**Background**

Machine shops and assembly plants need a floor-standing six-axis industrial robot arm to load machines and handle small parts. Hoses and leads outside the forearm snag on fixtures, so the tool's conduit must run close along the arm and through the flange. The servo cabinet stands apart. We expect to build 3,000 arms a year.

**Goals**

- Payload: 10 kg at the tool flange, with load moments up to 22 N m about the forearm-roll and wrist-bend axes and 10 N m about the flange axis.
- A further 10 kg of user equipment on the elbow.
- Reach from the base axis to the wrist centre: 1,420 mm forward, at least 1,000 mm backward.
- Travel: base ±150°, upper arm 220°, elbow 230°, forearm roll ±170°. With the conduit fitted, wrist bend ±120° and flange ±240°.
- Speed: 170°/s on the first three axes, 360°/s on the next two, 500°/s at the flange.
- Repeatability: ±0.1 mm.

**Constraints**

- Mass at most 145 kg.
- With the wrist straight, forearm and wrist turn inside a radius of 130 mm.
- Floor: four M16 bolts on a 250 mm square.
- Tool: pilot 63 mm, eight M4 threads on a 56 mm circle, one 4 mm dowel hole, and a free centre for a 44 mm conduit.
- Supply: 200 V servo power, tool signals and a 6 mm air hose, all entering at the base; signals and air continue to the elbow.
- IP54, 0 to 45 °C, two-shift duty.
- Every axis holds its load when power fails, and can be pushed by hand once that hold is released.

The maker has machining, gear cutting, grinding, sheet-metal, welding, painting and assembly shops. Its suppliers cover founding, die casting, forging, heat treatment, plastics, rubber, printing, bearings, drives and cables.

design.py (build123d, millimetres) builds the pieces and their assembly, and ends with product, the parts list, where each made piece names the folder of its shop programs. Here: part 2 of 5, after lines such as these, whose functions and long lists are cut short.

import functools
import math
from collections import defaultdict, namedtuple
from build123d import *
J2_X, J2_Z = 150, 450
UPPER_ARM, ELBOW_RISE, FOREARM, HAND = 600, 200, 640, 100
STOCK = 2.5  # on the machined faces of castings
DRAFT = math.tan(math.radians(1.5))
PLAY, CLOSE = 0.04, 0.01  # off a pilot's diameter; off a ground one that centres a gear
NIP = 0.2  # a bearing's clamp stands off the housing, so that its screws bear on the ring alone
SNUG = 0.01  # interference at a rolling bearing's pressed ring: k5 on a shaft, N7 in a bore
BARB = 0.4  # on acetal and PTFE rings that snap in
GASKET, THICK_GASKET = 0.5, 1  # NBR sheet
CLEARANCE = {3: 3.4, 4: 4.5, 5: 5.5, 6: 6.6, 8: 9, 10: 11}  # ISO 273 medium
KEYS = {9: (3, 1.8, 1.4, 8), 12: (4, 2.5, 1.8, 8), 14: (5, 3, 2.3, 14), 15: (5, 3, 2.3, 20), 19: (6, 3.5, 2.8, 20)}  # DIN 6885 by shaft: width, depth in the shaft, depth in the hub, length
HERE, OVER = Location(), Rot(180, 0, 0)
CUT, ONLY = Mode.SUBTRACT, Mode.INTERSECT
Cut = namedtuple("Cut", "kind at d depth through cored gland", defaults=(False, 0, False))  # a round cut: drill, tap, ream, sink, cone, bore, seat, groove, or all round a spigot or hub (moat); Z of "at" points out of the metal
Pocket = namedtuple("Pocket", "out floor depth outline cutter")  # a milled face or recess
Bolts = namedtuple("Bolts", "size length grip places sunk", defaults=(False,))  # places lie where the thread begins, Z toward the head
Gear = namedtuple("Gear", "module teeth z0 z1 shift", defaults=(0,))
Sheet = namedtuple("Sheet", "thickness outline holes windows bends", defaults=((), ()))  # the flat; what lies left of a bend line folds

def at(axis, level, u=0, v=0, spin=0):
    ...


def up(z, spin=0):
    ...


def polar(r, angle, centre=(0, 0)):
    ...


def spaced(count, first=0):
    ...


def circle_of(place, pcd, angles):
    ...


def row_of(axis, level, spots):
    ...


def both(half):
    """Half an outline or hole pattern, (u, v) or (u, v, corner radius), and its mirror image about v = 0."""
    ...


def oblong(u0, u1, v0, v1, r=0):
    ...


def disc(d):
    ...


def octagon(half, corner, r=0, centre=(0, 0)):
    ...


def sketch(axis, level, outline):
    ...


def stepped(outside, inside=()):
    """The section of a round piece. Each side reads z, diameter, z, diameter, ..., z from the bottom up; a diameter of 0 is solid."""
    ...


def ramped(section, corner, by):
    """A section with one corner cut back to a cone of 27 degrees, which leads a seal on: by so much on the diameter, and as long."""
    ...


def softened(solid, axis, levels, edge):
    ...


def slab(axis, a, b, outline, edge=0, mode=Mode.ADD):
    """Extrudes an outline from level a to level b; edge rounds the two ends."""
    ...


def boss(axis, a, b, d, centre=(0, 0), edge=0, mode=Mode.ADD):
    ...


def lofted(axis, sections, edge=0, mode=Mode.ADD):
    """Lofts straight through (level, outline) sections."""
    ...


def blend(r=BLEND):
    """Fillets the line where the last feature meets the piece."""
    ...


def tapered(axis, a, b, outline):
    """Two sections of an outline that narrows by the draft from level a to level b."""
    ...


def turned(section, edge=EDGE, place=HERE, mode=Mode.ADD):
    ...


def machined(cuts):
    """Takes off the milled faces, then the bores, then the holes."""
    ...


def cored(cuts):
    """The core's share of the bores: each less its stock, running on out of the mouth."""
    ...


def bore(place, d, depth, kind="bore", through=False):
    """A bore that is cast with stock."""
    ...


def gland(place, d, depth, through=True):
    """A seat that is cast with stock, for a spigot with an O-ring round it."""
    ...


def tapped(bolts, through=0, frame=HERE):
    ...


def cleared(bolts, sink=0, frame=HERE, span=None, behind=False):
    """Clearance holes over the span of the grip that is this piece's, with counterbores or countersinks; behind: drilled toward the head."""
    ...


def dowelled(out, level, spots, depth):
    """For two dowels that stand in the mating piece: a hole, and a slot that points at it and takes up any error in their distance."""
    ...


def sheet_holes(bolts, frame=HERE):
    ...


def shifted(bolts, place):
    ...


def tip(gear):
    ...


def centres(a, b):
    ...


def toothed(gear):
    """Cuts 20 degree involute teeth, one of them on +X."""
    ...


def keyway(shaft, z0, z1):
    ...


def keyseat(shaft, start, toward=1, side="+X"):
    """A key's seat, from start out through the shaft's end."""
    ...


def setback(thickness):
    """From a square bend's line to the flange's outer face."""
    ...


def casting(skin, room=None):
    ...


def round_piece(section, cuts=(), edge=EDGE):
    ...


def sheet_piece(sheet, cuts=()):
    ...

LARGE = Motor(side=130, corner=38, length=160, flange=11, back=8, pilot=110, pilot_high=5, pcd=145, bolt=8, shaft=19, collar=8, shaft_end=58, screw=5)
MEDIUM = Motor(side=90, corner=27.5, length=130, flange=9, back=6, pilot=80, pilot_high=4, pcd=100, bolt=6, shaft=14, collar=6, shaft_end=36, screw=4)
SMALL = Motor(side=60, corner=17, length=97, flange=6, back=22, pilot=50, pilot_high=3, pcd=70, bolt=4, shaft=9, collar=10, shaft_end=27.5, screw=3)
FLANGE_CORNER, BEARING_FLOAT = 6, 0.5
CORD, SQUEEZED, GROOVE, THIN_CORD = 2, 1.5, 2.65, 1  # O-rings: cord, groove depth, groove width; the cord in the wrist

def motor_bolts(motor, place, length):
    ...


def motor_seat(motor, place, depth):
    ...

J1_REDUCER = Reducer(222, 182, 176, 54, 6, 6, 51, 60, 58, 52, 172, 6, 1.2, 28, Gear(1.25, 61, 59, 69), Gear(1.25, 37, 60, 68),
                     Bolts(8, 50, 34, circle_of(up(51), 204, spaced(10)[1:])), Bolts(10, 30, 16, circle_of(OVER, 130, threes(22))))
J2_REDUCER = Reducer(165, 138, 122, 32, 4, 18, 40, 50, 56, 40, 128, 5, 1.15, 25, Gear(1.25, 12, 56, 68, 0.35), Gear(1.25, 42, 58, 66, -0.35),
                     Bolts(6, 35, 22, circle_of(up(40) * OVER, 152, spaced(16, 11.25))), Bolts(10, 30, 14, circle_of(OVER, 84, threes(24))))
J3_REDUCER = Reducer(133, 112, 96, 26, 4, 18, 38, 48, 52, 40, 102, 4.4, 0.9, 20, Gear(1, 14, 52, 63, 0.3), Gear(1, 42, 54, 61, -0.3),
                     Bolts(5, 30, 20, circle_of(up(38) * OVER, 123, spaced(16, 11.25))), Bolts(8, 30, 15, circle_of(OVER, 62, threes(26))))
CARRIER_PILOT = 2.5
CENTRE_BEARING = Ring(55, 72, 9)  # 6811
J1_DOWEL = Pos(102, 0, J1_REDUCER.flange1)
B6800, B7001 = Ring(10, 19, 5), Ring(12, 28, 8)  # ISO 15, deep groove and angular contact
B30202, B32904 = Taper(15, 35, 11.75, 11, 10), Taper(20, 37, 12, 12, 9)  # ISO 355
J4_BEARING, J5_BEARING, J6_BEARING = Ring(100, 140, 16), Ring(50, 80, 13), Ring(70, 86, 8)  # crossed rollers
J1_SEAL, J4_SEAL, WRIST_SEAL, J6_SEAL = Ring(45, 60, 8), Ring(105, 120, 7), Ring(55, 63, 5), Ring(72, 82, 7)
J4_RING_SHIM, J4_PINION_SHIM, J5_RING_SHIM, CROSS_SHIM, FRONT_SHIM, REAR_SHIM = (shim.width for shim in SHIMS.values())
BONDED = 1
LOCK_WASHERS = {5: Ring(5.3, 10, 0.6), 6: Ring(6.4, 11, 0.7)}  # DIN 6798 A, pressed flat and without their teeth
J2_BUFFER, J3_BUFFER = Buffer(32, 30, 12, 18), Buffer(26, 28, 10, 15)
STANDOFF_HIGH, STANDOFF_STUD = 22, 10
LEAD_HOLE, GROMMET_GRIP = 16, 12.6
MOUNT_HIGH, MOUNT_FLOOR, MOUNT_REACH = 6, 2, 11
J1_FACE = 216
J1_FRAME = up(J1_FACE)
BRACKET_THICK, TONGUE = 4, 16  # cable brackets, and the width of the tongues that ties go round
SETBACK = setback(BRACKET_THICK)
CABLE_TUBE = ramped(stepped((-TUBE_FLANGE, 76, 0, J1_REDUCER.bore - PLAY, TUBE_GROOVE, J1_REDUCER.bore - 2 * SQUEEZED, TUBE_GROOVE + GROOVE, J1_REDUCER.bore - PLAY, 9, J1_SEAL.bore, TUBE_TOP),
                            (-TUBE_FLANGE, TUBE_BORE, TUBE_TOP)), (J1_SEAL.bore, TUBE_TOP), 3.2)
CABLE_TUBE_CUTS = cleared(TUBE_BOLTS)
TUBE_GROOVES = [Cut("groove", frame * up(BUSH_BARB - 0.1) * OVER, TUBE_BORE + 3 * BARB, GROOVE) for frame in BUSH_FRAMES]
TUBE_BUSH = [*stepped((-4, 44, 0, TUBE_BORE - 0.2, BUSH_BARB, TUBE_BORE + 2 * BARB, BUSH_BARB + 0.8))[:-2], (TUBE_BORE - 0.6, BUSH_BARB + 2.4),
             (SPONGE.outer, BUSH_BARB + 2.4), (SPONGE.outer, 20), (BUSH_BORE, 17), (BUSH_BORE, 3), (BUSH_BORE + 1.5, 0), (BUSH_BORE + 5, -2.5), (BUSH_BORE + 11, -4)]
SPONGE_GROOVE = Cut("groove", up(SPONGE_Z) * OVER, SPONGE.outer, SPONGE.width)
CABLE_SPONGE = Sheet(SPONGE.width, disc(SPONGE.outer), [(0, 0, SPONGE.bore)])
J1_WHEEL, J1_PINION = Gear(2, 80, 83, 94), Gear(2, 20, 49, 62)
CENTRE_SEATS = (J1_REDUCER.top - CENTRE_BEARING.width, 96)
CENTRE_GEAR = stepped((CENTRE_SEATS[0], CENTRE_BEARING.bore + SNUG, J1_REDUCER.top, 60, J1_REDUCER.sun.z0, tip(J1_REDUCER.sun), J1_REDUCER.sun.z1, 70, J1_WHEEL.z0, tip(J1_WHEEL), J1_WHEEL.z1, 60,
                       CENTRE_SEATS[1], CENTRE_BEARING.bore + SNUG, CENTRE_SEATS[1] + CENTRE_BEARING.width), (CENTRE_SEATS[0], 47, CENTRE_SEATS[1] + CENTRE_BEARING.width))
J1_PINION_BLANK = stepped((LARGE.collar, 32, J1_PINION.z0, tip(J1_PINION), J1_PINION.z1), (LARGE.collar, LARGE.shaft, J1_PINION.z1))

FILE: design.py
def make_cable_tube():
    return round_piece(CABLE_TUBE, CABLE_TUBE_CUTS + TUBE_GROOVES)


def make_tube_bush():
    return round_piece(TUBE_BUSH, [SPONGE_GROOVE], 0.2)


def make_cable_sponge():
    return sheet_piece(CABLE_SPONGE)


def make_centre_gear():
    with BuildPart() as part:
        turned(CENTRE_GEAR)
        toothed(J1_REDUCER.sun)
        toothed(J1_WHEEL)
    return part.part


def make_j1_pinion():
    with BuildPart() as part:
        turned(J1_PINION_BLANK)
        toothed(J1_PINION)
        keyway(LARGE.shaft, LARGE.collar, J1_PINION.z1)
    return part.part


# ================================================================ turret
TURRET_SEAT, TABLE_LOW, TABLE_RIM, TABLE_TOP, TABLE_D, TABLE_TOP_D = J1_FACE + J1_REDUCER.flange1, 279, 294, 328, 270, 228
J1_MOTOR_Y, J1_MOTOR_Z = centres(J1_WHEEL, J1_PINION), 360
J2_MOTOR_Y, J2_FACE, PLATE_RIM_Y = -4, -34, 12
PLATE_Y = J2_FACE - CARRIER_PILOT
J1_MOTOR, J2_MOTOR, J2_FRAME = at("-Z", J1_MOTOR_Z, 0, J1_MOTOR_Y, 180), at("-Y", J2_MOTOR_Y, J2_X, J2_Z, -90), at("-Y", J2_FACE, J2_X, J2_Z)
J1_MOTOR_BOLTS, J2_MOTOR_BOLTS = motor_bolts(LARGE, J1_MOTOR, 25), motor_bolts(LARGE, J2_MOTOR, 25)
TURRET_PLATE = [(36, 300), (100, 285), (155, 285, 10), (232, 390, 14), (232, 510, 14), (210, 532, 14), (90, 532, 14), (68, 510, 14), (38, 365, 30)]
TURRET_RIM = [(68, 318), (100, 287), (154, 287, 10), (231, 391, 14), (231, 509, 14), (209, 531, 14), (91, 531, 14), (69, 509, 14)]
MOTOR_NICHE = [(82, 300), (142, 300), (218, 386, 11), (218, 518, 11), (82, 518, 11)]
SIDE_BOSS_X, SIDE_BOSS_Y, SIDE_BOSS_Z = 53, 130, 291
J2_STOPS = row_of("-Y", PLATE_Y, [(63, 393), (124, 352)])
GUIDE_Y, GUIDE_Z, GUIDE_FOOT, GUIDE_TOE, GUIDE_HOLES, GUIDE_GAUGE = -76, 352, (-72, -3), 29, (-62, -13), 20.5
GUIDE_BOLTS = Bolts(6, 12, BRACKET_THICK, row_of("+Z", GUIDE_Z, [(x, GUIDE_Y - GUIDE_GAUGE) for x in GUIDE_HOLES]))
TIE_PLATE_HOLES = 25  # each side of a tie plate's middle
SHOULDER_PLATE_FRAME = at("+Z", TABLE_TOP + 3, 24, -88, -50)
SHOULDER_PLATE_BOLTS = Bolts(5, 12, BRACKET_THICK, [SHOULDER_PLATE_FRAME * Pos(0, v) for v in (-17, 17)])
TURRET_MOUNTS = Bolts(4, 8, MOUNT_FLOOR, [at("+Z", TABLE_TOP, -66, 4, 40), at("+Z", TABLE_TOP, -38, -55, -8)])
J1_SEAL_Z = J1_FACE + CENTRE_SEATS[1] + CENTRE_BEARING.width + 2
TURRET_PLUGS = Bolts(8, 10, BONDED, [at("+Y", 138, 0, 311), at("+Z", TABLE_TOP - 2, -58, -26), at("+Y", J2_MOTOR_Y, 183, 375)])  # J1 grease in and out, J2 grease in
GREASE_MOUTH = [(-22, [(179.5, 401), (165.5, 398)]), (-13, [(176, 412), (162, 408)])]  # the J2 grease passage slopes up into the motor's recess, clear of the carrier screws' seats
LIFTING_EYES = [at("+Z", 534, 180, -14), at("+Z", 319, -125, 22)]  # their seats; the eyes are fitted for transport only
J1_CASE_BOLTS = shifted(J1_REDUCER.case_bolts, J1_FRAME)
TURRET_CUTS = [
    Pocket("-Z", TURRET_SEAT, STOCK, oblong(-140, 140, -140, 140), 50),
    gland(at("-Z", TURRET_SEAT), J1_REDUCER.spigot, 10),
    bore(at("-Z", J1_FACE + CENTRE_SEATS[1] + 1), CENTRE_BEARING.outer, CENTRE_BEARING.width - 1 + BEARING_FLOAT, "seat"),  # the centre gear's upper bearing floats
    Cut("bore", at("-Z", J1_SEAL_Z - 2), 67, 1), bore(at("-Z", J1_SEAL_Z - 1), J1_SEAL.outer, J1_SEAL.width + 1, "seat"),
    Cut("drill", J1_FRAME * J1_DOWEL * OVER, 8.5, 11),  # the spigot centres the turret, and the dowel only clocks it
    Pocket("+Z", J1_MOTOR_Z, STOCK, oblong(-80, 68, 24, 180), 20), *motor_seat(LARGE, J1_MOTOR, 7), *tapped(J1_MOTOR_BOLTS), *cleared(J1_CASE_BOLTS, 33),
    *(Cut("sink", p * up(STOCK), 22, STOCK) for p in GUIDE_BOLTS.places + SHOULDER_PLATE_BOLTS.places), *tapped(GUIDE_BOLTS), *tapped(SHOULDER_PLATE_BOLTS), *tapped(TURRET_MOUNTS),
    *(cut for p in LIFTING_EYES for cut in (Cut("sink", p * up(7), 22, 7), Cut("tap", p, 10, 18))),
    Pocket("+Y", J2_MOTOR_Y, STOCK, [(83, 362, 10.5), (196, 362, 10.5), (217, 386, 10.5), (217, 517, 10.5), (83, 517, 10.5)], 20),
    *motor_seat(LARGE, J2_MOTOR, 16), *tapped(J2_MOTOR_BOLTS), *cleared(shifted(J2_REDUCER.carrier_bolts, J2_FRAME)),
    Pocket("-Y", PLATE_Y, STOCK, oblong(20, 255, 335, 555, 10.5), 20), Cut("seat", at("-Y", PLATE_Y, J2_X, J2_Z), J2_REDUCER.carrier, CARRIER_PILOT),
    *(Cut("tap", p, J2_BUFFER.stud, J2_BUFFER.length + 3) for p in J2_STOPS),
    *(Cut("tap", at(out, y, x, SIDE_BOSS_Z), 10, 12) for out, y in (("+Y", SIDE_BOSS_Y), ("-Y", -SIDE_BOSS_Y)) for x in (SIDE_BOSS_X, -SIDE_BOSS_X)),  # for the fork lift brackets
    *(Cut("sink", p * up(STOCK), 18, STOCK) for p in TURRET_PLUGS.places[:2]), *tapped(TURRET_PLUGS, 14)[:2], *tapped(TURRET_PLUGS, 9.5)[2:],
]


@functools.cache
def turret_skin():
    half = LARGE.side / 2
    with BuildPart() as part:
        turned([(0, TURRET_SEAT - STOCK), (J1_REDUCER.outer, TURRET_SEAT - STOCK), (J1_REDUCER.outer, TABLE_LOW), (TABLE_D, TABLE_LOW), (TABLE_D - 2, TABLE_RIM), (TABLE_TOP_D, TABLE_TOP), (0, TABLE_TOP)], 0, Rot(0, 0, -8))
        fillet([e for e in part.edges().filter_by(GeomType.CIRCLE) if e.center().Z > TABLE_LOW + 1], 9)
        slab("Y", PLATE_Y - STOCK, J2_MOTOR_Y + STOCK, TURRET_PLATE, (7, 4))
        blend(5)
        with BuildPart():  # the rim round the J2 motor
            slab("Y", J2_MOTOR_Y - 6, PLATE_RIM_Y, TURRET_RIM, (0, 6))
            slab("Y", J2_MOTOR_Y - 6, PLATE_RIM_Y, MOTOR_NICHE, mode=CUT)
        slab("Z", 525, 536, oblong(152, 204, -30, 2, 8), (0, 2))
        lofted("Z", [(z, octagon(half - d, FLANGE_CORNER + 2 * d, 6, (0, J1_MOTOR_Y))) for z, d in ((322, 6), (328, 0), (J1_MOTOR_Z + STOCK, 0))])
        blend()
        boss("Z", TABLE_RIM - 8, TABLE_TOP, 66, (0, J1_MOTOR_Y))
        blend()
        boss("Y", 110, 138 + STOCK, 32, (0, 311), (0, 2))
        blend(2)
        for x in (-1, 1):
            slab("Y", -SIDE_BOSS_Y, SIDE_BOSS_Y, [(x * 30, TABLE_LOW + 3, 3), (x * 67, TABLE_LOW + 3, 3), (x * 66, 309, 8), (x * 31, 309, 8)], 2)
            blend()
        slab("Z", 286, 321, oblong(-140, -100, 8, 36, 13), 3)
        blend()
        slab("Z", 286, 315, [(90, -10), (160, -10), (160, 22, 12), (110, 66, 12), (90, 66)], 5)
        for x in GUIDE_HOLES:
            boss("Z", 300, GUIDE_Z + STOCK, 19, (x, GUIDE_Y - GUIDE_GAUGE))
            blend(2)
        for place in SHOULDER_PLATE_BOLTS.places:
            turned(stepped((-12, 18, STOCK)), 0, place)
            blend(2)
        boss("Z", TABLE_TOP - 1, J1_SEAL_Z + J1_SEAL.width + 3, 84, edge=(0, 3))
        blend(2)
    return part.part


@functools.cache
def turret_room():
    """The J1 gear room, the pinion's well, and the J2 motor's recess with its grease passage"""
    with BuildPart() as part:
        turned(stepped((TURRET_SEAT - 30, J1_REDUCER.spigot - 2 * STOCK, 290, 172, J1_FACE + CENTRE_SEATS[1] + 1, 51, 600)), 0)
        boss("Z", 286, J1_MOTOR_Z, 50, (0, J1_MOTOR_Y), (3, 0))
        boss("Z", 328, J1_MOTOR_Z + 25, 96, (0, J1_MOTOR_Y), (5, 0))
        boss("Y", -200, 200, 40, (J2_X, J2_Z))
        lofted("Y", [(y, [(176, 368, 5), (190, 368, 5), *mouth]) for y, mouth in GREASE_MOUTH])
        cored(TURRET_CUTS)
    return part.part


def make_turret():
    with BuildPart() as part:
        add(casting(turret_skin(), turret_room()))
        machined(TURRET_CUTS)
    return part.part


# The guide stands beside the J1 tube. Its flat lies with X forward and Y up; the front and rear flanges carry the tongues for the ties
GUIDE_FRAME = at("-Y", GUIDE_Y, 0, GUIDE_Z)
GUIDE_FRONT, GUIDE_REAR, GUIDE_LOW, GUIDE_HIGH, GUIDE_TIE, GUIDE_NOTCH = 20, -90, 36, 145, 140, 112
GUIDE_REACH = GUIDE_FRONT - 2 * SETBACK + BRACKET_THICK - GUIDE_Y
CABLE_GUIDE = Sheet(BRACKET_THICK, [
    *((x, 2 * SETBACK - GUIDE_TOE, 3) for x in GUIDE_FOOT), (GUIDE_FOOT[1], GUIDE_LOW, 3), (GUIDE_REACH + TONGUE / 2, GUIDE_LOW, 3), (GUIDE_REACH + TONGUE / 2, GUIDE_TIE + 12, 3),
    (GUIDE_REACH - TONGUE / 2, GUIDE_TIE + 12, 3), (GUIDE_REACH - TONGUE / 2, GUIDE_NOTCH, 3), (GUIDE_FRONT + 24, GUIDE_NOTCH, 3), (GUIDE_FRONT + 16, GUIDE_HIGH, 3), (-66, GUIDE_HIGH, 3), (GUIDE_REAR + 12, 74, 3),
    (GUIDE_REAR - 14, 74, 3), (GUIDE_REAR - 14, 52, 3), (GUIDE_REAR - 25, 52, 3), (GUIDE_REAR - 25, 74, 3), (GUIDE_REAR - 25 - TONGUE, 74, 3), (GUIDE_REAR - 25 - TONGUE, GUIDE_LOW, 3), (GUIDE_FOOT[0], GUIDE_LOW, 3)],
    [(x, 2 * SETBACK - GUIDE_GAUGE, CLEARANCE[6]) for x in GUIDE_HOLES], (),
    [((GUIDE_FRONT - SETBACK, 160), (GUIDE_FRONT - SETBACK, 0), -90), ((GUIDE_REAR + SETBACK, 0), (GUIDE_REAR + SETBACK, 160), -90), ((GUIDE_FOOT[1], SETBACK), (GUIDE_FOOT[0], SETBACK), 90)])
SHOULDER_PLATE = Sheet(BRACKET_THICK, both([(60, TONGUE / 2, 3), (22, TONGUE / 2, 5), (7, 24, 4), (-8, 24, 4)]), [(0, v, CLEARANCE[5]) for v in (-17, 17)])


def make_cable_guide():
    return sheet_piece(CABLE_GUIDE)


def make_shoulder_tie_plate():
    return sheet_piece(SHOULDER_PLATE)


# ================================================================ J2 and J3 input gears, in their motors' frames
J3_MOTOR_Y, J3_FACE = -32, -60
Input = namedtuple("Input", "motor gear hub screw")
J2_INPUT = Input(LARGE, J2_REDUCER.sun._replace(z0=J2_REDUCER.sun.z0 + J2_MOTOR_Y - J2_FACE, z1=J2_REDUCER.sun.z1 + J2_MOTOR_Y - J2_FACE), 29.5, 50)
J3_INPUT = Input(MEDIUM, J3_REDUCER.sun._replace(z0=J3_REDUCER.sun.z0 + J3_MOTOR_Y - J3_FACE, z1=J3_REDUCER.sun.z1 + J3_MOTOR_Y - J3_FACE), 23.5, 65)


def input_blank(spec):
    motor, gear = spec.motor, spec.gear
    neck = round(tip(gear) - 4.5 * gear.module - 0.4, 1)
    return stepped((motor.collar, spec.hub, gear.z0 - 18, neck, gear.z0, tip(gear), gear.z1), (motor.collar, motor.shaft, motor.shaft_end + 2, 0, gear.z1))


def input_holes(spec):
    """The screw's hole, drilled from both ends."""
    d, floor = CLEARANCE[spec.motor.screw], spec.motor.shaft_end + 2
    return [Cut("drill", up(floor) * OVER, d + 3, spec.gear.z1 - floor - 30), Cut("drill", up(spec.gear.z1), d, 30, True)]


def input_relief(spec):
    """The cross hole that the blind keyway runs out into."""
    width, _, _, length = KEYS[spec.motor.shaft]
    return Cut("drill", at("+X", spec.hub / 2, 0, spec.motor.collar + length + width), width + 2, spec.hub / 2 - 3, True)


def input_gear(spec):
    with BuildPart() as part:
        turned(input_blank(spec))
        toothed(spec.gear)
        machined([*input_holes(spec), input_relief(spec)])
        keyway(spec.motor.shaft, spec.motor.collar, input_relief(spec).at.position.Z)
    return part.part


def make_j2_input_gear():
    return input_gear(J2_INPUT)


def make_j3_input_gear():
    return input_gear(J3_INPUT)


# ================================================================ upper arm: the origin on J2, Z toward J3
ARM_ROWS = [  # z, half width, inner face, outer face, half width of the outer face
    (0, 83, -72.5, -146, 62), (70, 83, -72.5, -160, 58), (95, 80, -72.5, -166, 54), (170, 63, -110, -184, 41), (195, 57, -122, -184, 38), (215, 55, -124, -184, 37),
    (468, 55, -124, -184, 37), (490, 56, -119, -184, 38), (522, 62, -96.5, -180, 43), (565, 69, -96.5, -168, 49), (UPPER_ARM, 69, -96.5, -156, 50)]
ARM_ROOM_ROWS = [(92, 72, -81, -156, 48), (170, 54, -119, -171, 36), (215, 47, -131, -171, 33), (250, 47, -131, -176, 31), (450, 47, -131, -176, 31), (488, 48, -128, -171, 33), (524, 53, -106, -169, 37)]
ARM_HOLES, ARM_HOLE_D = (162, 300, 440), 42
J2_CASE_FRAME, J3_CASE_FRAME = at("-Y", J2_FACE), at("-Y", J3_FACE, 0, UPPER_ARM)
J2_HUB_Y, J3_HUB_Y, ARM_OUTER_Y, HUB_DISH_Y = J2_FACE - J2_REDUCER.flange1, J3_FACE - J3_REDUCER.flange1, -182.5, -136
TIE_PLATE_FRAMES = [at("-Y", ARM_OUTER_Y, 0, 210, -90), at("-Y", ARM_OUTER_Y, 0, 480, 90)]
STANDOFFS = Bolts(5, STANDOFF_STUD, BRACKET_THICK, [frame * Pos(0, v) for frame in TIE_PLATE_FRAMES for v in (-TIE_PLATE_HOLES, TIE_PLATE_HOLES)])
ARM_PLUGS = Bolts(8, 10, BONDED, [*row_of("-Y", HUB_DISH_Y + 1, [(40, 0), (-40, 0)]), at("-Y", -154, 0, UPPER_ARM)])
ARM_EARTH = Bolts(5, 8, LOCK_WASHERS[5].width, [at("-Y", ARM_OUTER_Y, 20, 270)])
UPPER_ARM_CUTS = [
    Cut("bore", at("+Y", J2_HUB_Y + 4), 172, 4), gland(at("+Y", J2_HUB_Y), J2_REDUCER.spigot, 11),
    Cut("bore", at("+Y", J3_HUB_Y + 4, 0, UPPER_ARM), 144, 4), gland(at("+Y", J3_HUB_Y, 0, UPPER_ARM), J3_REDUCER.spigot, 11),
    *tapped(shifted(J2_REDUCER.case_bolts, J2_CASE_FRAME)), *tapped(shifted(J3_REDUCER.case_bolts, J3_CASE_FRAME)),
    Pocket("-Y", ARM_OUTER_Y, 3, oblong(-55, 55, 145, 530), 20), *tapped(STANDOFFS), *tapped(ARM_EARTH, 8),
    *(Cut("bore", p * up(10), 26, 10) for p in ARM_PLUGS.places), *tapped(ARM_PLUGS, 12),
]


def arm_section(z, half, inner, outer, flat):
    """Flat toward the motors and bevelled outside; both faces fall away from the parting at x = 0."""
    side = [(0, inner + half * DRAFT, 0), (half, inner, 5), (half, inner + 0.45 * (outer - inner), 16), (flat, outer, 10), (0, outer - flat * DRAFT, 0)]
    return z, side + [(-x, y, r) for x, y, r in side[-2:0:-1]]


def stop_lug(place, inner, outer, spread, high):
    """A kidney-shaped lug about the X of place, which meets the rubber stops."""
    with BuildSketch(mode=Mode.PRIVATE) as kidney:
        Polygon((0, 0), polar(2 * outer, -spread), polar(2 * outer, spread), align=None)
        Circle(outer, mode=ONLY)
        Circle(inner, mode=CUT)
    face = kidney.face()
    face = face.fillet_2d(8, [v for v in face.vertices() if abs(v.Y) > 1])
    add(place * softened(Solid.extrude(face, (0, 0, -high)), "Z", (0,), 4))


@functools.cache
def arm_body():
    with BuildPart() as part:
        lofted("Z", [arm_section(*row) for row in ARM_ROWS])
        for row, side in ((ARM_ROWS[0], 1), (ARM_ROWS[-1], -1)):
            z, outline = arm_section(*row)
            revolve(sketch("Z", z, outline[:5]), Axis((0, 0, z), (0, side, 0)), 180)
    return part.part


@functools.cache
def arm_skin():
    with BuildPart() as part:
        add(arm_body())
        stop_lug(at("+Y", -48, spin=-90), 92, 124, 21.5, 46)
        stop_lug(at("+Y", -74, 0, UPPER_ARM, 90), 76, 102, 20, 42)
        for side in (1, -1):  # clamping lugs on the lower hub's bevels
            lofted(*tapered("X", side * 55, side * 81, oblong(-146, -108, 47, 69, 5)), (0, 2))
    return part.part


@functools.cache
def arm_room():
    """The hollow shank with its three core holes, the grease rooms of both hubs, and the dish in the lower one."""
    with BuildPart() as part:
        lofted("Z", [arm_section(*row) for row in ARM_ROOM_ROWS])
        for z in ARM_HOLES:
            boss("Y", -145, -80, ARM_HOLE_D, (0, z))
        boss("Y", HUB_DISH_Y + 12, J2_HUB_Y + 20, J2_REDUCER.spigot - 2 * STOCK, edge=(12, 0))
        boss("Y", -143, J3_HUB_Y + 20, J3_REDUCER.spigot - 2 * STOCK, (0, UPPER_ARM), (18, 0))
        boss("Y", HUB_DISH_Y - 45, HUB_DISH_Y, 114, edge=(0, 3))
    return part.part


def make_upper_arm():
    with BuildPart() as part:
        add(casting(arm_skin(), arm_room()))
        machined(UPPER_ARM_CUTS)
    return part.part


TIE_PLATE_LONG = 76
TIE_PLATE = Sheet(BRACKET_THICK, both([(TIE_PLATE_LONG, TONGUE / 2, 3), (34, TONGUE / 2, 4), (34, 33, 4), (-10, 33, 4)]), [(0, v, CLEARANCE[5]) for v in (-TIE_PLATE_HOLES, TIE_PLATE_HOLES)])
COVER_THICK, COVER_HALF, COVER_LEG, COVER_ENDS = 2, 37, 26, (195, 510)  # the cover over the harness, on the arm's outer side
COVER_BEND, COVER_FLAT = COVER_HALF - setback(COVER_THICK), COVER_HALF + COVER_LEG - 2 * setback(COVER_THICK)
ARM_COVER_FRAME = at("-Y", ARM_OUTER_Y - BRACKET_THICK - STANDOFF_HIGH)
ARM_COVER_BOLTS = Bolts(5, 10, COVER_THICK, [p * up(BRACKET_THICK + STANDOFF_HIGH) for p in STANDOFFS.places])
ARM_COVER = Sheet(COVER_THICK, oblong(-COVER_FLAT, COVER_FLAT, *COVER_ENDS, 5), [(p.position.X, p.position.Z, CLEARANCE[5]) for p in STANDOFFS.places], (),
                  [((s * COVER_BEND, COVER_ENDS[s > 0]), (s * COVER_BEND, COVER_ENDS[s < 0]), -90) for s in (1, -1)])


def make_arm_tie_plate():
    return sheet_piece(TIE_PLATE)


def make_arm_cable_cover():
    return sheet_piece(ARM_COVER)


# ================================================================ hypoid sets and spur gears
# A ring lies about Z with its teeth up. Its pinion lies above it along +X, offset to the side of its hand.
# Each pinion has two threads with a lead angle of 10 degrees or more, so that the axes can be pushed with their brakes released; the ring's flanks are generated from them.
# The pinions are cylindrical, so that the lathe can chase them
# play: a pair's backlash, 0.04 module. After the quench each gear is chucked on its teeth while pilot and back are ground, which leaves it half that play in run-out.
Hypoid = namedtuple("Hypoid", "module teeth starts pinion offset hand inner outer level thread play")
J4_HYPOID = Hypoid(module=2, teeth=53, starts=2, pinion=16.5, offset=40, hand=1, inner=124, outer=154, level=125.75, thread=(46, 72), play=0.08)
J5_HYPOID = Hypoid(module=1.25, teeth=45, starts=2, pinion=14, offset=22.5, hand=-1, inner=66, outer=85, level=73.25, thread=(26, 40), play=0.05)
J6_HYPOID = Hypoid(module=1.25, teeth=33, starts=2, pinion=14, offset=17.5, hand=1, inner=47, outer=58, level=79, thread=(12, 28), play=0.05)
FLANK_ANGLE = 25
FLANK = math.tan(math.radians(FLANK_ANGLE))
ADDENDUM, DEDENDUM = 0.8, 1.05  # modules
GEAR_WIDE, GEAR_HUB, WHEEL_BORE = 9, 9, 12
SPUR_17, SPUR_24, SPUR_66 = Gear(0.8, 17, GEAR_HUB, GEAR_HUB + GEAR_WIDE, 0.5), Gear(1, 24, GEAR_HUB, GEAR_HUB + GEAR_WIDE), Gear(1, 66, 6, 6 + GEAR_WIDE)
SPUR_46, SPUR_50 = (Gear(SPUR_17.module, teeth, 0, GEAR_WIDE, -SPUR_17.shift) for teeth in (46, 50))
SPUR_23, SPUR_25 = (SPUR_24._replace(teeth=teeth) for teeth in (23, 25))  # on the J6 shaft and the J6 motor, which so stays under 6,000 rpm with J5 at 360 and J6 at 500 degrees a second together; each is marked with its tooth count


def ratio_of(h):
    return h.teeth / h.starts


def lead(h):
    return h.hand * h.starts * math.pi * h.module


def mean_point(h):
    """How far along the pinion the middle of the mesh lies."""
    return math.sqrt(((h.inner + h.outer) / 4) ** 2 - h.offset ** 2)


def tooth_top(h):
    return h.level + ADDENDUM * h.module


def pinion_tip(h):
    return h.pinion + 2 * ADDENDUM * h.module


def pinion_frame(h):
    return Location(Plane((0, h.hand * h.offset, h.level + h.pinion / 2), (0, 0, -1), (1, 0, 0)))


def flank_angle(h, r, height, side):
    """The angle of a ring's flank at a radius and a height in modules: the farthest that the pinion's thread reaches to that side as the pair turns."""
    m, below = h.module, h.pinion / 2 - height * h.module
    reach = math.sqrt((pinion_tip(h) / 2 + 0.1 * m) ** 2 - below ** 2)

    def reached(across):
        y = h.offset + across
        x = math.sqrt(r * r - y * y)
        half = math.pi * m / 4 - (math.hypot(across, below) - h.pinion / 2) * FLANK + h.play / 2
        along = x - mean_point(h) - h.starts * m / 2 * math.atan2(across, below) + side * half
        return math.degrees(math.atan2(y, x) + along / (h.teeth * m / 2))

    return h.hand * side * max(side * reached(reach * k / 50) for k in range(-50, 51) if h.offset + reach * k / 50 < r)


def space_section(h, r):
    """A ring's tooth space, cut by an upright plane so far from the axis."""
    middle = (flank_angle(h, r, -ADDENDUM, 1) + flank_angle(h, r, -ADDENDUM, -1)) / 2

    def on_flank(height, side):
        slant = r
        for _ in range(4):
            angle = flank_angle(h, slant, height, side)
            slant = r / math.cos(math.radians(angle - middle))
        return Vector(*polar(slant, angle), h.level + height * h.module)

    a, b = ([on_flank(height, side) for height in (ADDENDUM + 0.1, ADDENDUM / 2, 0, -ADDENDUM / 2, -ADDENDUM)[::side]] for side in (1, -1))
    root = Vector(*polar(r, middle), h.level - DEDENDUM * h.module)
    return Wire([Edge.make_spline(a, parameters=range(5)), Edge.make_three_point_arc(a[-1], root, b[0]), Edge.make_spline(b, parameters=range(5)), Edge.make_line(b[-1], a[0])])


def hypoid_ring(h, section, cuts=(), keyed=None):
    toe, heel = h.inner / 2 - 0.3, h.outer / 2 + 0.1
    space = Solid.make_loft([space_section(h, toe + (heel - toe) * k / 5) for k in range(6)])
    with BuildPart() as part:
        turned(section, 0.2)
        with PolarLocations(0, h.teeth):
            add(space, mode=CUT)
        machined(cuts)
        if keyed:
            with PolarLocations(0, 2):
                keyway(keyed, min(z for _, z in section), max(z for _, z in section))
    return part.part


def pinion_relief(h):
    """The round-cornered relief that the thread runs out into: its diameter, the corners' radius, and where its floor begins and ends."""
    return h.pinion - 2 * h.module - 0.2, 2 * h.module, h.thread[1] + h.module, h.thread[1] + 3.5 * h.module


def hypoid_pinion(h, section, cuts):
    m, pitch = h.module, math.pi * h.module
    neck, corner, start, end = pinion_relief(h)
    heights = (-m, ADDENDUM * m + 0.1)
    flanks = [(h.pinion / 2 + e, 0, side * (pitch / 4 + e * FLANK)) for side in (-1, 1) for e in heights[::-side]]
    groove = Solid.sweep(Face(Wire.make_polygon(flanks)), Wire([Edge.make_helix(abs(lead(h)), pitch, h.pinion / 2, lefthand=h.hand < 0)]), is_frenet=True)
    first, last = (math.floor((z - mean_point(h)) / pitch) for z in h.thread)
    with BuildPart() as blank:
        turned(section)
        revolve(sketch("Y", 0, oblong(neck / 2, neck / 2 + 3 * corner, start - corner, end + corner, corner)), mode=CUT)
    head, shank = (blank.part.split(Plane.XY.offset((start + end) / 2), keep) for keep in (Keep.BOTTOM, Keep.TOP))
    with BuildPart() as part:
        add(Rot(0, 0, 37) * head)
        for k in range(first - 1, last + 1):
            for turn in spaced(h.starts):
                add(up(mean_point(h) + (k + 0.5) * pitch, turn) * groove, mode=CUT)
        add(Rot(0, 0, 37) * shank)
        machined(cuts)
    return part.part


def spur_blank(gear, shaft, hub=0):
    return stepped((*((0, hub) if hub else ()), gear.z0, tip(gear), gear.z1), (0, shaft, gear.z1))


def spur_gear(gear, shaft, hub=0):
    with BuildPart() as part:
        turned(spur_blank(gear, shaft, hub), 0.2)
        toothed(gear)
        if gear == SPUR_17:
            machined([KEY_SLOT])
        else:
            keyway(shaft, 0, gear.z1)
    return part.part


SPURS = {17: (SPUR_17, SMALL.shaft, 12.2), 23: (SPUR_23, SMALL.shaft, 15), 24: (SPUR_24, SMALL.shaft, 15), 25: (SPUR_25, SMALL.shaft, 15), 46: (SPUR_46, WHEEL_BORE), 50: (SPUR_50, WHEEL_BORE), 66: (SPUR_66, WHEEL_BORE, 22)}
KEY_SLOT = keyseat(SMALL.shaft, GEAR_HUB - 0.5, -1)._replace(floor=3.8, depth=2.5)  # the smallest gear takes its key in a slot of its hub, which keeps the rim under its teeth whole
KEY_COLLAR = stepped((0.5, 15, GEAR_HUB - 0.5), (0.5, SPURS[17][2] + 0.1, GEAR_HUB - 0.5))  # bonded over that hub: it closes the slot and keeps the key in


def make_key_collar():
    return round_piece(KEY_COLLAR, edge=0.2)


def make_spur_gear_17():
    return spur_gear(*SPURS[17])


def make_spur_gear_23():
    return spur_gear(*SPURS[23])


def make_spur_gear_24():
    return spur_gear(*SPURS[24])


def make_spur_gear_25():
    return spur_gear(*SPURS[25])


def make_spur_gear_46():
    return spur_gear(*SPURS[46])


def make_spur_gear_50():
    return spur_gear(*SPURS[50])


def make_spur_gear_66():
    return spur_gear(*SPURS[66])


# ================================================================ elbow: the origin on J3
J3_MOTOR, J3_FRAME, J4_FRAME = at("-Y", J3_MOTOR_Y, spin=180), at("-Y", J3_FACE), at("+X", 0, 0, ELBOW_RISE, -90)
J3_MOTOR_BOLTS = motor_bolts(MEDIUM, J3_MOTOR, 20)
ELBOW_PLATE_Y = J3_FACE - CARRIER_PILOT
# One hard ring is the washer of all nine carrier screws. It spreads their 24 kN to 120 MPa on the casting, and the joint then holds 1,000 N m
J3_WASHER = Sheet(3, disc(MEDIUM.pilot - 1), [(0, 0, 42), *sheet_holes(J3_REDUCER.carrier_bolts, OVER)])

J3_FLOOR = J3_REDUCER.carrier_bolts.grip - J3_WASHER.thickness
COVER_BACK, ELBOW_BACK, ELBOW_WAIST, ELBOW_NOSE = 72, 79, 141, 183
ELBOW_HALF, ELBOW_CORNER, NOSE_HALF, NOSE_CORNER, GEAR_ROOM = 87, 51, 68, 40, 158
SPUR_BOX_LOW, SPUR_BOX_TOP, J4_PLATE_THICK = 65, 103, 12
J4_PINION_AT = (J4_HYPOID.level + J4_HYPOID.pinion / 2, J4_HYPOID.offset)
J4_MOTOR_AT = (J4_PINION_AT[0] - centres(SPUR_24, SPUR_66), J4_HYPOID.offset)
J4_MOTOR = at("+Z", SPUR_BOX_LOW - J4_PLATE_THICK, *J4_MOTOR_AT, -90)
J4_MOTOR_BOLTS = motor_bolts(SMALL, J4_MOTOR, 12)
SPUR_BOX = [(53, -7, 10), (156, -7, 14), (179, 16, 14), (179, 64, 14), (156, 87, 14), (53, 87, 12)]
J4_PLATE = [(58, -5, 5), (155, -5, 13), (178, 17, 13), (178, 63, 13), (155, 85, 13), (58, 85, 5)]
J4_PLATE_BOLTS = Bolts(5, 16, 6.5, row_of("-Z", SPUR_BOX_LOW, [(x, J4_HYPOID.offset + y) for x, y in both([(73, 38), (116, 38), (163, 29)])]))
J4_DOWEL_SPOTS = [(146, 80), (94, 3)]
J4_PLATE_DOWELS = row_of("-Z", SPUR_BOX_LOW, J4_DOWEL_SPOTS)
ELBOW_PLATE = [(-51, 76, 6), (-51, -26, 20), (-22, -55, 30), (57, -55, 8), (118, 12, 10), (118, 110), (53, 110), (53, 76, 3)]
J3_STOPS = row_of("-Y", ELBOW_PLATE_Y, [polar(88, a) for a in (15.5, 51)])
SIGHT_GLASS_AT, SIDE_PAD_Y, TOP_PAD_Z = at("+Y", ELBOW_HALF + 3, 123, 225), ELBOW_HALF + 3, ELBOW_RISE + ELBOW_HALF + 4
ELBOW_PLUGS = Bolts(8, 10, BONDED, [at("+Z", TOP_PAD_Z, 122, 0), at("+Y", 76, 126, 144), at("+Z", 74, -5, -46)])
SIDE_PLATE_Y, SIDE_PLATE_TOP, BOX_PAD = 89, SPUR_BOX_LOW - J4_PLATE_THICK, at("+Y", 88, 66, 79)
SIDE_PLATE_BOLTS = Bolts(5, 10, BRACKET_THICK, row_of("-Z", SIDE_PLATE_TOP, [(130, 69), (150, 69)]))
ELBOW_BRACKET_BOLTS = Bolts(5, 12, BRACKET_THICK, row_of("-Y", ELBOW_PLATE_Y, [(108, 57), (108, 80)]))
LEAD_ANGLE = -45  # the wrist motors' leads enter the cable room low on the right, through a plate
LEAD_ENTRY = Rot(0, 0, LEAD_ANGLE) * at("+X", GEAR_ROOM / 2, 0, ELBOW_BACK + 9)
ENTRY_PLATE_FRAME = LEAD_ENTRY * Pos(0, -0.5, (2 * ELBOW_HALF - ELBOW_CORNER) / math.sqrt(2) - GEAR_ROOM / 2)
ENTRY_SCREWS, ENTRY_THICK = [(15, 6), (-23, 6)], 2
ENTRY_BOLTS = Bolts(4, 8, ENTRY_THICK, [ENTRY_PLATE_FRAME * Pos(*p) for p in ENTRY_SCREWS])
ENTRY_PLATE = Sheet(ENTRY_THICK, oblong(-30, 19.5, -12, 22, 4), [(0, 0, LEAD_HOLE), *((*p, CLEARANCE[4]) for p in ENTRY_SCREWS)])
SIDE_PAD, SIDE_PAD_HOLES = oblong(84, 100, 166, 234, 5), [(92, 176), (92, 224)]  # on both sides, for the user's equipment
ELBOW_MOUNTS = Bolts(4, 10, MOUNT_FLOOR, [at("-Y", ELBOW_PLATE_Y, 91, 92, 120)])
PORTS_MOUNTS = Bolts(4, 8, MOUNT_FLOOR, [at("-Z", SIDE_PLATE_TOP, 137, 4, -90)])
J4_BEARING_X, J4_CLAMP_THICK, GLAND_X, J4_UPPER_SEAT, CAGE_ROOM = 151, 4, 97, 84, 32  # CAGE_ROOM: the relief before a taper roller bearing's cage
J4_CLAMP_BOLTS = Bolts(4, 12, J4_CLAMP_THICK + NIP, circle_of(up(J4_BEARING_X + NIP) * OVER, 148, [a for a in spaced(8, 22.5) if a != 337.5]))
RING_SEAT = 112
J4_RING_BOLTS = Bolts(4, 10, 5, circle_of(up(RING_SEAT), 114, spaced(12)))
J4_COVER_BOLTS = Bolts(4, 12, 2.6, circle_of(up(ELBOW_BACK) * OVER, 172, spaced(8, 22.5)))
ELBOW_CUTS = [
    Pocket("-X", ELBOW_BACK, STOCK, oblong(-115, 115, ELBOW_RISE - ELBOW_HALF - 3, 320), 20),
    Cut("seat", J4_FRAME * up(ELBOW_BACK) * OVER, GEAR_ROOM + 2, GLAND_X - ELBOW_BACK, True, GEAR_ROOM - 2 * STOCK),  # wider, so that the cover's O-ring passes the leads' window untouched
    gland(J4_FRAME * up(GLAND_X) * OVER, GEAR_ROOM, J4_BEARING_X + NIP - GLAND_X, False),
    bore(J4_FRAME * up(J4_BEARING_X + NIP) * OVER, J4_BEARING.outer, J4_BEARING.width - NIP, "seat"),
    bore(J4_FRAME * up(J4_BEARING_X + J4_BEARING.width) * OVER, 128, 2), *tapped(shifted(J4_COVER_BOLTS, J4_FRAME)),
    Pocket("+X", ELBOW_NOSE, STOCK, oblong(-100, 100, 105, 300), 50), bore(J4_FRAME * up(ELBOW_NOSE), J4_SEAL.outer, J4_SEAL.width + 0.5, "seat"),
    Pocket("-Z", SPUR_BOX_LOW, STOCK, oblong(57.3, 205, -19, 112, 10.5), 20), *tapped(J4_PLATE_BOLTS), *(Cut("ream", p, 4, 7) for p in J4_PLATE_DOWELS),
    Cut("seat", at("-Z", 85, *J4_PINION_AT), B32904.outer, ELBOW_RISE - J4_UPPER_SEAT - 85, False, 30), Cut("bore", at("-Z", ELBOW_RISE - J4_UPPER_SEAT, *J4_PINION_AT), CAGE_ROOM, 2),
    Pocket("+Y", J3_MOTOR_Y, STOCK, oblong(-70, 46.5, -76, 46.5, 8.5), 16), *motor_seat(MEDIUM, J3_MOTOR, J3_MOTOR_Y - J3_FACE - J3_FLOOR), *tapped(J3_MOTOR_BOLTS),
    *cleared(shifted(J3_REDUCER.carrier_bolts, J3_FRAME), span=(0, J3_FLOOR)),
    Pocket("+Y", SIDE_PAD_Y, STOCK, oblong(65, 160, 150, 260), 20), Cut("tap", SIGHT_GLASS_AT, 20, 21, True), *(Cut("tap", p, 5, 7) for p in row_of("+Y", SIDE_PAD_Y, SIDE_PAD_HOLES)),
    Pocket("-Y", -SIDE_PAD_Y, STOCK, oblong(65, 120, 150, 250), 20), *(Cut("tap", p, 5, 7) for p in row_of("-Y", -SIDE_PAD_Y, SIDE_PAD_HOLES)), *(Cut("tap", at("-Y", ELBOW_PLATE_Y, x, 68), 6, 12) for x in (-37, 30)),
    Cut("sink", BOX_PAD * up(STOCK), 22, STOCK), Cut("tap", BOX_PAD, 6, 10), *(Cut("tap", at("+Y", 36, x, 68), 6, 12) for x in (-37, 13)),
    Cut("sink", ELBOW_PLUGS.places[1] * up(STOCK), 22, STOCK), Cut("tap", ELBOW_PLUGS.places[1], 8, 27, True),
    Pocket("+Z", TOP_PAD_Z, STOCK, oblong(60, 155, -50, 50), 20), Cut("tap", ELBOW_PLUGS.places[0], 8, 13, True), Cut("sink", ELBOW_PLUGS.places[2] * up(STOCK), 18, STOCK), *tapped(ELBOW_PLUGS)[2:],
    Pocket("-Y", ELBOW_PLATE_Y, STOCK, oblong(-70, 140, -76, 113), 20), Cut("seat", at("-Y", ELBOW_PLATE_Y), J3_REDUCER.carrier, CARRIER_PILOT),
    *(Cut("tap", p, J3_BUFFER.stud, J3_BUFFER.length + 3) for p in J3_STOPS), *tapped(ELBOW_BRACKET_BOLTS), *tapped(ELBOW_MOUNTS),
]
ELBOW_JIG_THREADS = tapped(shifted(J4_CLAMP_BOLTS, J4_FRAME)) + tapped(shifted(ENTRY_BOLTS, J4_FRAME), 11.5)


@functools.cache
def elbow_skin():
    back, centre = ELBOW_BACK - STOCK, (0, ELBOW_RISE)
    with BuildPart() as part:
        slab("X", back, ELBOW_WAIST, octagon(ELBOW_HALF, ELBOW_CORNER, 12, centre))
        lofted("X", [(ELBOW_WAIST, octagon(ELBOW_HALF, ELBOW_CORNER, 12, centre)), (ELBOW_NOSE + STOCK, octagon(NOSE_HALF, NOSE_CORNER, 12, centre))])
        lofted("Z", [(z, [(87, y, 8), (140, y, 10), (162, y + 20, 10), (162, 54, 10), (140, 74, 10), (87, 74, 8)]) for z, y in ((92, -40), (170, -56))], (5, 0))  # the neck
        slab("Z", SPUR_BOX_LOW - STOCK, SPUR_BOX_TOP, SPUR_BOX, (0, 7))
        blend()
        slab("Y", ELBOW_PLATE_Y - STOCK, J3_MOTOR_Y + STOCK, [(x, min(z, SPUR_BOX_TOP + 1), r[0] if r else 12) for x, z, *r in ELBOW_PLATE], (4, 0))
        blend()
        slab("Y", J3_MOTOR_Y, 5, oblong(55, 116, 80, SPUR_BOX_TOP - 1, 8))
        slab("Z", 61, 75, [(-47, -45), (56, -45), (56, 33), (-47, 33, 8)], 3)  # the shelf over the J3 motor
        slab("X", 51, 56.8, [(-45, -44), (-22, -44, 8), (32, 30, 20), (32, 70), (-45, 70)], 2)
        slab("X", 50, 58, oblong(-24, 2, 43, 59, 7), mode=CUT)  # the way of the J3 motor's leads
        for x in (-37, 13):
            slab("Y", 10, 36, oblong(x - 8, x + 8, 60, 76, 4), (0, 1.5))
            boss("Z", 70, 81, 20, (x + 7, 8), (0, 1.5))
        slab("Z", TOP_PAD_Z - 10, TOP_PAD_Z + STOCK, oblong(back + 1, 137, -30, 30, 5))
        blend()
        for side in (1, -1):
            slab("Y", side * (ELBOW_HALF - 5), side * (SIDE_PAD_Y + STOCK), SIDE_PAD)
            blend(2)
        turned(stepped((-14, 30, STOCK)), 0, SIGHT_GLASS_AT)
        blend(2)
        turned(stepped((-8, 20, STOCK)), 0, ELBOW_PLUGS.places[1])
        turned(stepped((-8, 15, STOCK)), 0, BOX_PAD)
    return part.part


@functools.cache
def elbow_room():
    """The J4 gear room, the spur box with the pinion's shaft, and the J3 motor's recess"""
    with BuildPart() as part:
        cored(ELBOW_CUTS)
        boss("X", ELBOW_BACK - 150, ELBOW_NOSE + 30, 111, (0, ELBOW_RISE))
        boss("Z", SPUR_BOX_LOW - 10, 85, 72, J4_PINION_AT, (0, 3))
        boss("Z", SPUR_BOX_LOW - 10, 88.5, 34, J4_MOTOR_AT, (0, 3))
        boss("Z", 80, 150, 30, J4_PINION_AT)
        boss("Y", ELBOW_PLATE_Y - 60, J3_MOTOR_Y, 30)
        slab("Z", 35, 66, oblong(-10, 0, -45, -38, 3))  # grease inlet
        add(J4_FRAME * LEAD_ENTRY * Solid.extrude(sketch("Z", -6, oblong(-10, 10, -30, 8.5, 9)), (0, 0, 17)))
    return part.part


def make_elbow_housing():
    with BuildPart() as part:
        add(casting(elbow_skin(), elbow_room()))
        machined(ELBOW_CUTS + ELBOW_JIG_THREADS)
    return part.part


def make_j3_washer_ring():
    return sheet_piece(J3_WASHER)


J4_PLATE_CUTS = [
    *motor_seat(SMALL, J4_MOTOR, 4), Cut("bore", J4_MOTOR * OVER * up(-4), 28, J4_PLATE_THICK - 4, True), *tapped(J4_MOTOR_BOLTS), *cleared(J4_PLATE_BOLTS, J4_PLATE_THICK - J4_PLATE_BOLTS.grip),
    Cut("seat", at("+Z", SPUR_BOX_LOW, *J4_PINION_AT), B7001.outer, B7001.width), Cut("bore", at("+Z", SPUR_BOX_LOW - B7001.width, *J4_PINION_AT), 23, 1), *dowelled("+Z", SPUR_BOX_LOW, J4_DOWEL_SPOTS, 6),
    *tapped(SIDE_PLATE_BOLTS), *tapped(PORTS_MOUNTS),
]


def make_j4_motor_plate():
    with BuildPart() as part:
        slab("Z", SPUR_BOX_LOW - J4_PLATE_THICK, SPUR_BOX_LOW, J4_PLATE)
        machined(J4_PLATE_CUTS)
    return part.part


# The round pieces of J4, with z forward from J3
SPINDLE_BORE, SPINDLE_STEP, SPINDLE_END, RING_PILOT, ROOT_FACE, ROOT_PILOT = 77, 143, 162, 106, 182, 98
J4_INNER_FRONT = J4_BEARING_X + J4_BEARING.width
ROOT_BOLTS = Bolts(5, 50, ROOT_FACE - SPINDLE_STEP, circle_of(up(ROOT_FACE) * OVER, 87, spaced(8, 22.5)))
OUTPUT_BOLTS = Bolts(4, 25, 15.5, circle_of(up(SPINDLE_END), 88, (0, 180)))
ROOT_DOWEL = Pos(0, 44, ROOT_FACE)
SPINDLE_BACK, SPINDLE_MOUTH, FUNNEL_Z = 95, 97, 118
J4_SPINDLE = ramped(stepped((SPINDLE_BACK, J4_SEAL.bore, 106, 124, RING_SEAT, RING_PILOT - CLOSE, 118, 104, J4_BEARING_X - 3, RING_PILOT - CLOSE, J4_BEARING_X - J4_RING_SHIM, J4_BEARING.bore, SPINDLE_END),
                            (SPINDLE_BACK, SPINDLE_MOUTH, SPINDLE_STEP, SPINDLE_BORE, SPINDLE_END)), (J4_SEAL.bore, SPINDLE_BACK), 5.5)
FUNNEL_GROOVE = Cut("groove", up(FUNNEL_Z - 0.1) * OVER, SPINDLE_MOUTH + 3 * BARB, GROOVE)
FUNNEL_END = SPINDLE_STEP - ROOT_BOLTS.size - 0.2  # the funnel leads the wrist motors' leads over the screw heads and the step
CABLE_FUNNEL = [(SPINDLE_MOUTH + 2 * BARB, FUNNEL_Z), (SPINDLE_MOUTH + 2 * BARB, FUNNEL_Z + 0.8), (SPINDLE_MOUTH - 0.2, FUNNEL_Z + 2.4), (SPINDLE_MOUTH - 0.2, FUNNEL_END),
                (SPINDLE_BORE, FUNNEL_END), (SPINDLE_BORE - 0.6, FUNNEL_END - 1.5), (SPINDLE_BORE - 0.6, FUNNEL_END - 3), (SPINDLE_BORE + 1, FUNNEL_END - 6), (SPINDLE_MOUTH - 2, FUNNEL_Z)]
J4_SPINDLE_CUTS = [*(Cut("tap", p * up(-6) * OVER, J4_RING_BOLTS.size, 6, True) for p in J4_RING_BOLTS.places), *tapped(OUTPUT_BOLTS), *cleared(ROOT_BOLTS, span=(ROOT_FACE - SPINDLE_END, ROOT_BOLTS.grip), behind=True)]
J4_RING = stepped((RING_SEAT, J4_HYPOID.outer, tooth_top(J4_HYPOID)), (RING_SEAT, RING_PILOT, 117, J4_HYPOID.inner, tooth_top(J4_HYPOID)))
J4_RING_CUTS = cleared(J4_RING_BOLTS)
J4_OUTPUT = stepped((SPINDLE_END + 0.5, J4_BEARING.bore - 2 * GROOVE, SPINDLE_END + SQUEEZED, J4_BEARING.bore - PLAY, J4_INNER_FRONT, J4_SEAL.bore, ROOT_FACE + 2.5), (SPINDLE_END + 0.5, SPINDLE_BORE, ROOT_FACE, ROOT_PILOT, ROOT_FACE + 2.5))
J4_OUTPUT_CUTS = [*cleared(ROOT_BOLTS, span=(0, ROOT_FACE - SPINDLE_END - 0.5), behind=True), *cleared(OUTPUT_BOLTS, 4.5, span=(0.5, OUTPUT_BOLTS.grip)), Cut("ream", ROOT_DOWEL, 4, 6)]
J4_CLAMP = stepped((J4_BEARING_X - J4_CLAMP_THICK, GEAR_ROOM - 1, J4_BEARING_X), (J4_BEARING_X - J4_CLAMP_THICK, 129, J4_BEARING_X))
J4_CLAMP_CUTS = cleared(J4_CLAMP_BOLTS, span=(NIP, J4_CLAMP_BOLTS.grip))
J4_LOWER_SEAT = ELBOW_RISE - SPUR_BOX_LOW
J4_WHEEL_SEAT = J4_LOWER_SEAT - J4_PINION_SHIM - SPUR_66.z1
J4_PINION = stepped((J4_HYPOID.thread[0], pinion_tip(J4_HYPOID), J4_UPPER_SEAT, B32904.bore + SNUG, J4_UPPER_SEAT + B32904.width, 25, J4_WHEEL_SEAT, B7001.bore + SNUG, J4_LOWER_SEAT + B7001.width))
J4_PINION_SEAT = Pocket("+X", WHEEL_BORE / 2 - KEYS[WHEEL_BORE][1], KEYS[WHEEL_BORE][1], oblong(-2, 2, J4_WHEEL_SEAT + 2, J4_WHEEL_SEAT + 10, 2), 3)
LID_D, LID_THICK, CABLE_ROOM, CABLE_ROOM_END = 152, 3, 134, 96
LID_SEAT = COVER_BACK + LID_THICK + GASKET
LID_BOLTS = Bolts(3, 10, LID_THICK + GASKET, circle_of(up(LID_SEAT) * OVER, 142, spaced(4)), True)
COVER_SPIGOT = GEAR_ROOM - 0.2
LEDGE_ANGLE, LEDGE_Z, BAY_D = 135, 93.5, 90  # a ledge runs round the cable room: one bay widens it for the tie behind the plug pairs, and one lowers it under the grommet
J4_COVER = stepped((COVER_BACK, 188, ELBOW_BACK, COVER_SPIGOT, 99.5, COVER_SPIGOT - 2 * SQUEEZED, 99.5 + GROOVE, COVER_SPIGOT, 104.5),
                   (COVER_BACK, LID_D + 0.6, LID_SEAT, CABLE_ROOM, LEDGE_Z, 112, 97.5, J4_SEAL.outer, 104.5))
J4_COVER_OUTLINE = octagon(ELBOW_HALF - 0.5, ELBOW_CORNER, 12)
ROOM_MOUNTS = Bolts(4, 8, MOUNT_FLOOR, [Rot(0, 0, LEDGE_ANGLE - 8) * Pos(64, 0) * up(LEDGE_Z, 105) * OVER])
J4_COVER_CUTS = [*cleared(J4_COVER_BOLTS, ELBOW_BACK - COVER_BACK - J4_COVER_BOLTS.grip), *tapped(LID_BOLTS), *tapped(ROOM_MOUNTS),
                 *(Cut("bore", Pos(*polar(r, angle), LID_SEAT) * OVER, BAY_D, floor - LID_SEAT) for r, angle, floor in ((28, LEDGE_ANGLE, LEDGE_Z), (22.3, LEAD_ANGLE, CABLE_ROOM_END)))]
J4_COVER_ENTRY = Cut("drill", LEAD_ENTRY * Pos(0, -0.5), LEAD_HOLE, 14, True)
PIPE_D, PIPE_BORE, PIPE_END = 55, 50, 227
PIPE_BOLTS = Bolts(3, 6, 3, circle_of(up(COVER_BACK) * OVER, 74, spaced(4, 45)), True)
CABLE_ROOM_LID, LID_GASKET = (Sheet(thickness, disc(LID_D), [(0, 0, hole), *sheet_holes(LID_BOLTS)]) for thickness, hole in ((LID_THICK, 60.3), (GASKET, CABLE_ROOM)))
CABLE_ROOM_LID_CUTS = [*tapped(PIPE_BOLTS, LID_THICK, up(COVER_BACK)), *cleared(LID_BOLTS, frame=up(COVER_BACK), span=(GASKET, LID_BOLTS.grip))]
PIPE_FLANGE = stepped((COVER_BACK - 3, 85, COVER_BACK, 60, COVER_BACK + 7), (COVER_BACK - 3, PIPE_BORE, COVER_BACK - 1.5, PIPE_D + 0.1, COVER_BACK + 7))
PIPE_FLANGE_CUTS = cleared(PIPE_BOLTS)
CENTRE_PIPE = (COVER_BACK - 1.5, PIPE_END)
PIPE_SECTION = ramped(stepped((CENTRE_PIPE[0], PIPE_D, PIPE_END), (CENTRE_PIPE[0], PIPE_BORE, PIPE_END)), (PIPE_D, PIPE_END), 2)


def make_j4_spindle():
    return round_piece(J4_SPINDLE, [*J4_SPINDLE_CUTS, FUNNEL_GROOVE])


def make_cable_funnel():
    return round_piece(CABLE_FUNNEL)


def make_j4_hypoid_ring():
    return hypoid_ring(J4_HYPOID, J4_RING, J4_RING_CUTS)


def make_j4_hypoid_pinion():
    return hypoid_pinion(J4_HYPOID, J4_PINION, [J4_PINION_SEAT])


def make_j4_output_ring():
    return round_piece(J4_OUTPUT, J4_OUTPUT_CUTS)


def make_j4_clamp_ring():
    return round_piece(J4_CLAMP, J4_CLAMP_CUTS)


def make_j4_rear_cover():
    with BuildPart() as part:
        turned(J4_COVER)
        slab("Z", COVER_BACK, CABLE_ROOM_END + 10, J4_COVER_OUTLINE, mode=ONLY)
        machined([*J4_COVER_CUTS, J4_COVER_ENTRY])
    return part.part


def make_lead_entry_plate():
    return sheet_piece(ENTRY_PLATE)


def make_cable_room_lid():
    return sheet_piece(CABLE_ROOM_LID, CABLE_ROOM_LID_CUTS)


def make_lid_gasket():
    return sheet_piece(LID_GASKET)


def make_pipe_flange():
    return round_piece(PIPE_FLANGE, PIPE_FLANGE_CUTS)


def make_centre_pipe():
    return round_piece(PIPE_SECTION)


# The side plate guards the J4 motor and carries the tool's socket and air outlet; its tab takes the tie of the tool's leads.
SIDE_PLATE_FRAME, SIDE_PLATE_LOW, PORTS_Z = at("-Y", SIDE_PLATE_Y + BRACKET_THICK), -61, -46
TOOL_SOCKET_FRAME, AIR_OUTLET_FRAME = at("+Y", SIDE_PLATE_Y, 102, PORTS_Z, -75), at("+Y", SIDE_PLATE_Y, 76, PORTS_Z, -60)
SIDE_FLANGE = SIDE_PLATE_TOP - 2 * SETBACK + SIDE_PLATE_FRAME.position.Y  # less a place's y, this gives where it lies on the flat
SIDE_PLATE = Sheet(BRACKET_THICK, [(62, SIDE_PLATE_LOW, 3), (118, SIDE_PLATE_LOW, 3), (118, 0, 5), (164, 43, 2), (164, SIDE_FLANGE - 60, 3), (121, SIDE_FLANGE - 60, 3), (121, SIDE_FLANGE - 73, 2), (100, SIDE_FLANGE - 73, 3),
                                   (100, 40, 2.4), (95, 40, 2.4), (95, 87, 5), (79, 87, 5), (79, 52, 2), (62, 52, 3)],
                   [*((p.position.X, SIDE_FLANGE - p.position.Y, CLEARANCE[5]) for p in SIDE_PLATE_BOLTS.places), (TOOL_SOCKET_FRAME.position.X, PORTS_Z, 16.3), (AIR_OUTLET_FRAME.position.X, PORTS_Z, 14.3)], (),
                   [((98, SIDE_PLATE_TOP - SETBACK), (170, SIDE_PLATE_TOP - SETBACK), 90)])
ELBOW_BRACKET_FRAME, ELBOW_TIE_X, ELBOW_TIE_Z = at("-Y", ELBOW_PLATE_Y), 127, 38
ELBOW_BRACKET = Sheet(BRACKET_THICK, [(100, 88, 4), (100, ELBOW_TIE_Z - TONGUE / 2, 4), (ELBOW_TIE_X + 24, ELBOW_TIE_Z - TONGUE / 2, 3), (ELBOW_TIE_X + 24, ELBOW_TIE_Z + TONGUE / 2, 3), (116, ELBOW_TIE_Z + TONGUE / 2, 2), (116, 88, 4)],
                      [(p.position.X, p.position.Z, CLEARANCE[5]) for p in ELBOW_BRACKET_BOLTS.places], (), [((ELBOW_TIE_X - SETBACK, 100), (ELBOW_TIE_X - SETBACK, 0), 90)])


def make_elbow_side_plate():
    return sheet_piece(SIDE_PLATE)


def make_elbow_cable_bracket():
    return sheet_piece(ELBOW_BRACKET)


# ================================================================ forearm: the origin on the J4 axis above J3
ROOT_BACK, ROOT_FRAME_X, ROOT_END, MIDDLE_START, MIDDLE_END, HOUSING_START = 185, 322, 332, 342, 500, 510
FORE_HALF, FORE_RIGHT, FORE_SHOULDER, FORE_FLAT, FORE_LEFT, HOOD_SEAT = 50, -110, -97, 22, -20, -23
J5_FRAME = at("-Y", 0, spin=180)  # at the wrist centre: Z toward the gears, X back along the forearm
J5_AXIS = Pos(FOREARM, 0, 0) * J5_FRAME
J5_PINION_AT, J6_PINION_AT = (tuple((J5_AXIS * pinion_frame(h)).position)[1:] for h in (J5_HYPOID, J6_HYPOID))
J5_MOTOR_AT, LONG_SHAFT_AT = polar(centres(SPUR_17, SPUR_50), -40, J5_PINION_AT), polar(centres(SPUR_17, SPUR_46), -34, J6_PINION_AT)
J6_MOTOR_AT = polar(centres(SPUR_25, SPUR_23), 90, LONG_SHAFT_AT)
J5_MOTOR, J6_MOTOR = at("+X", MIDDLE_END, *J5_MOTOR_AT, 180), at("+X", ROOT_END, *J6_MOTOR_AT, 90)
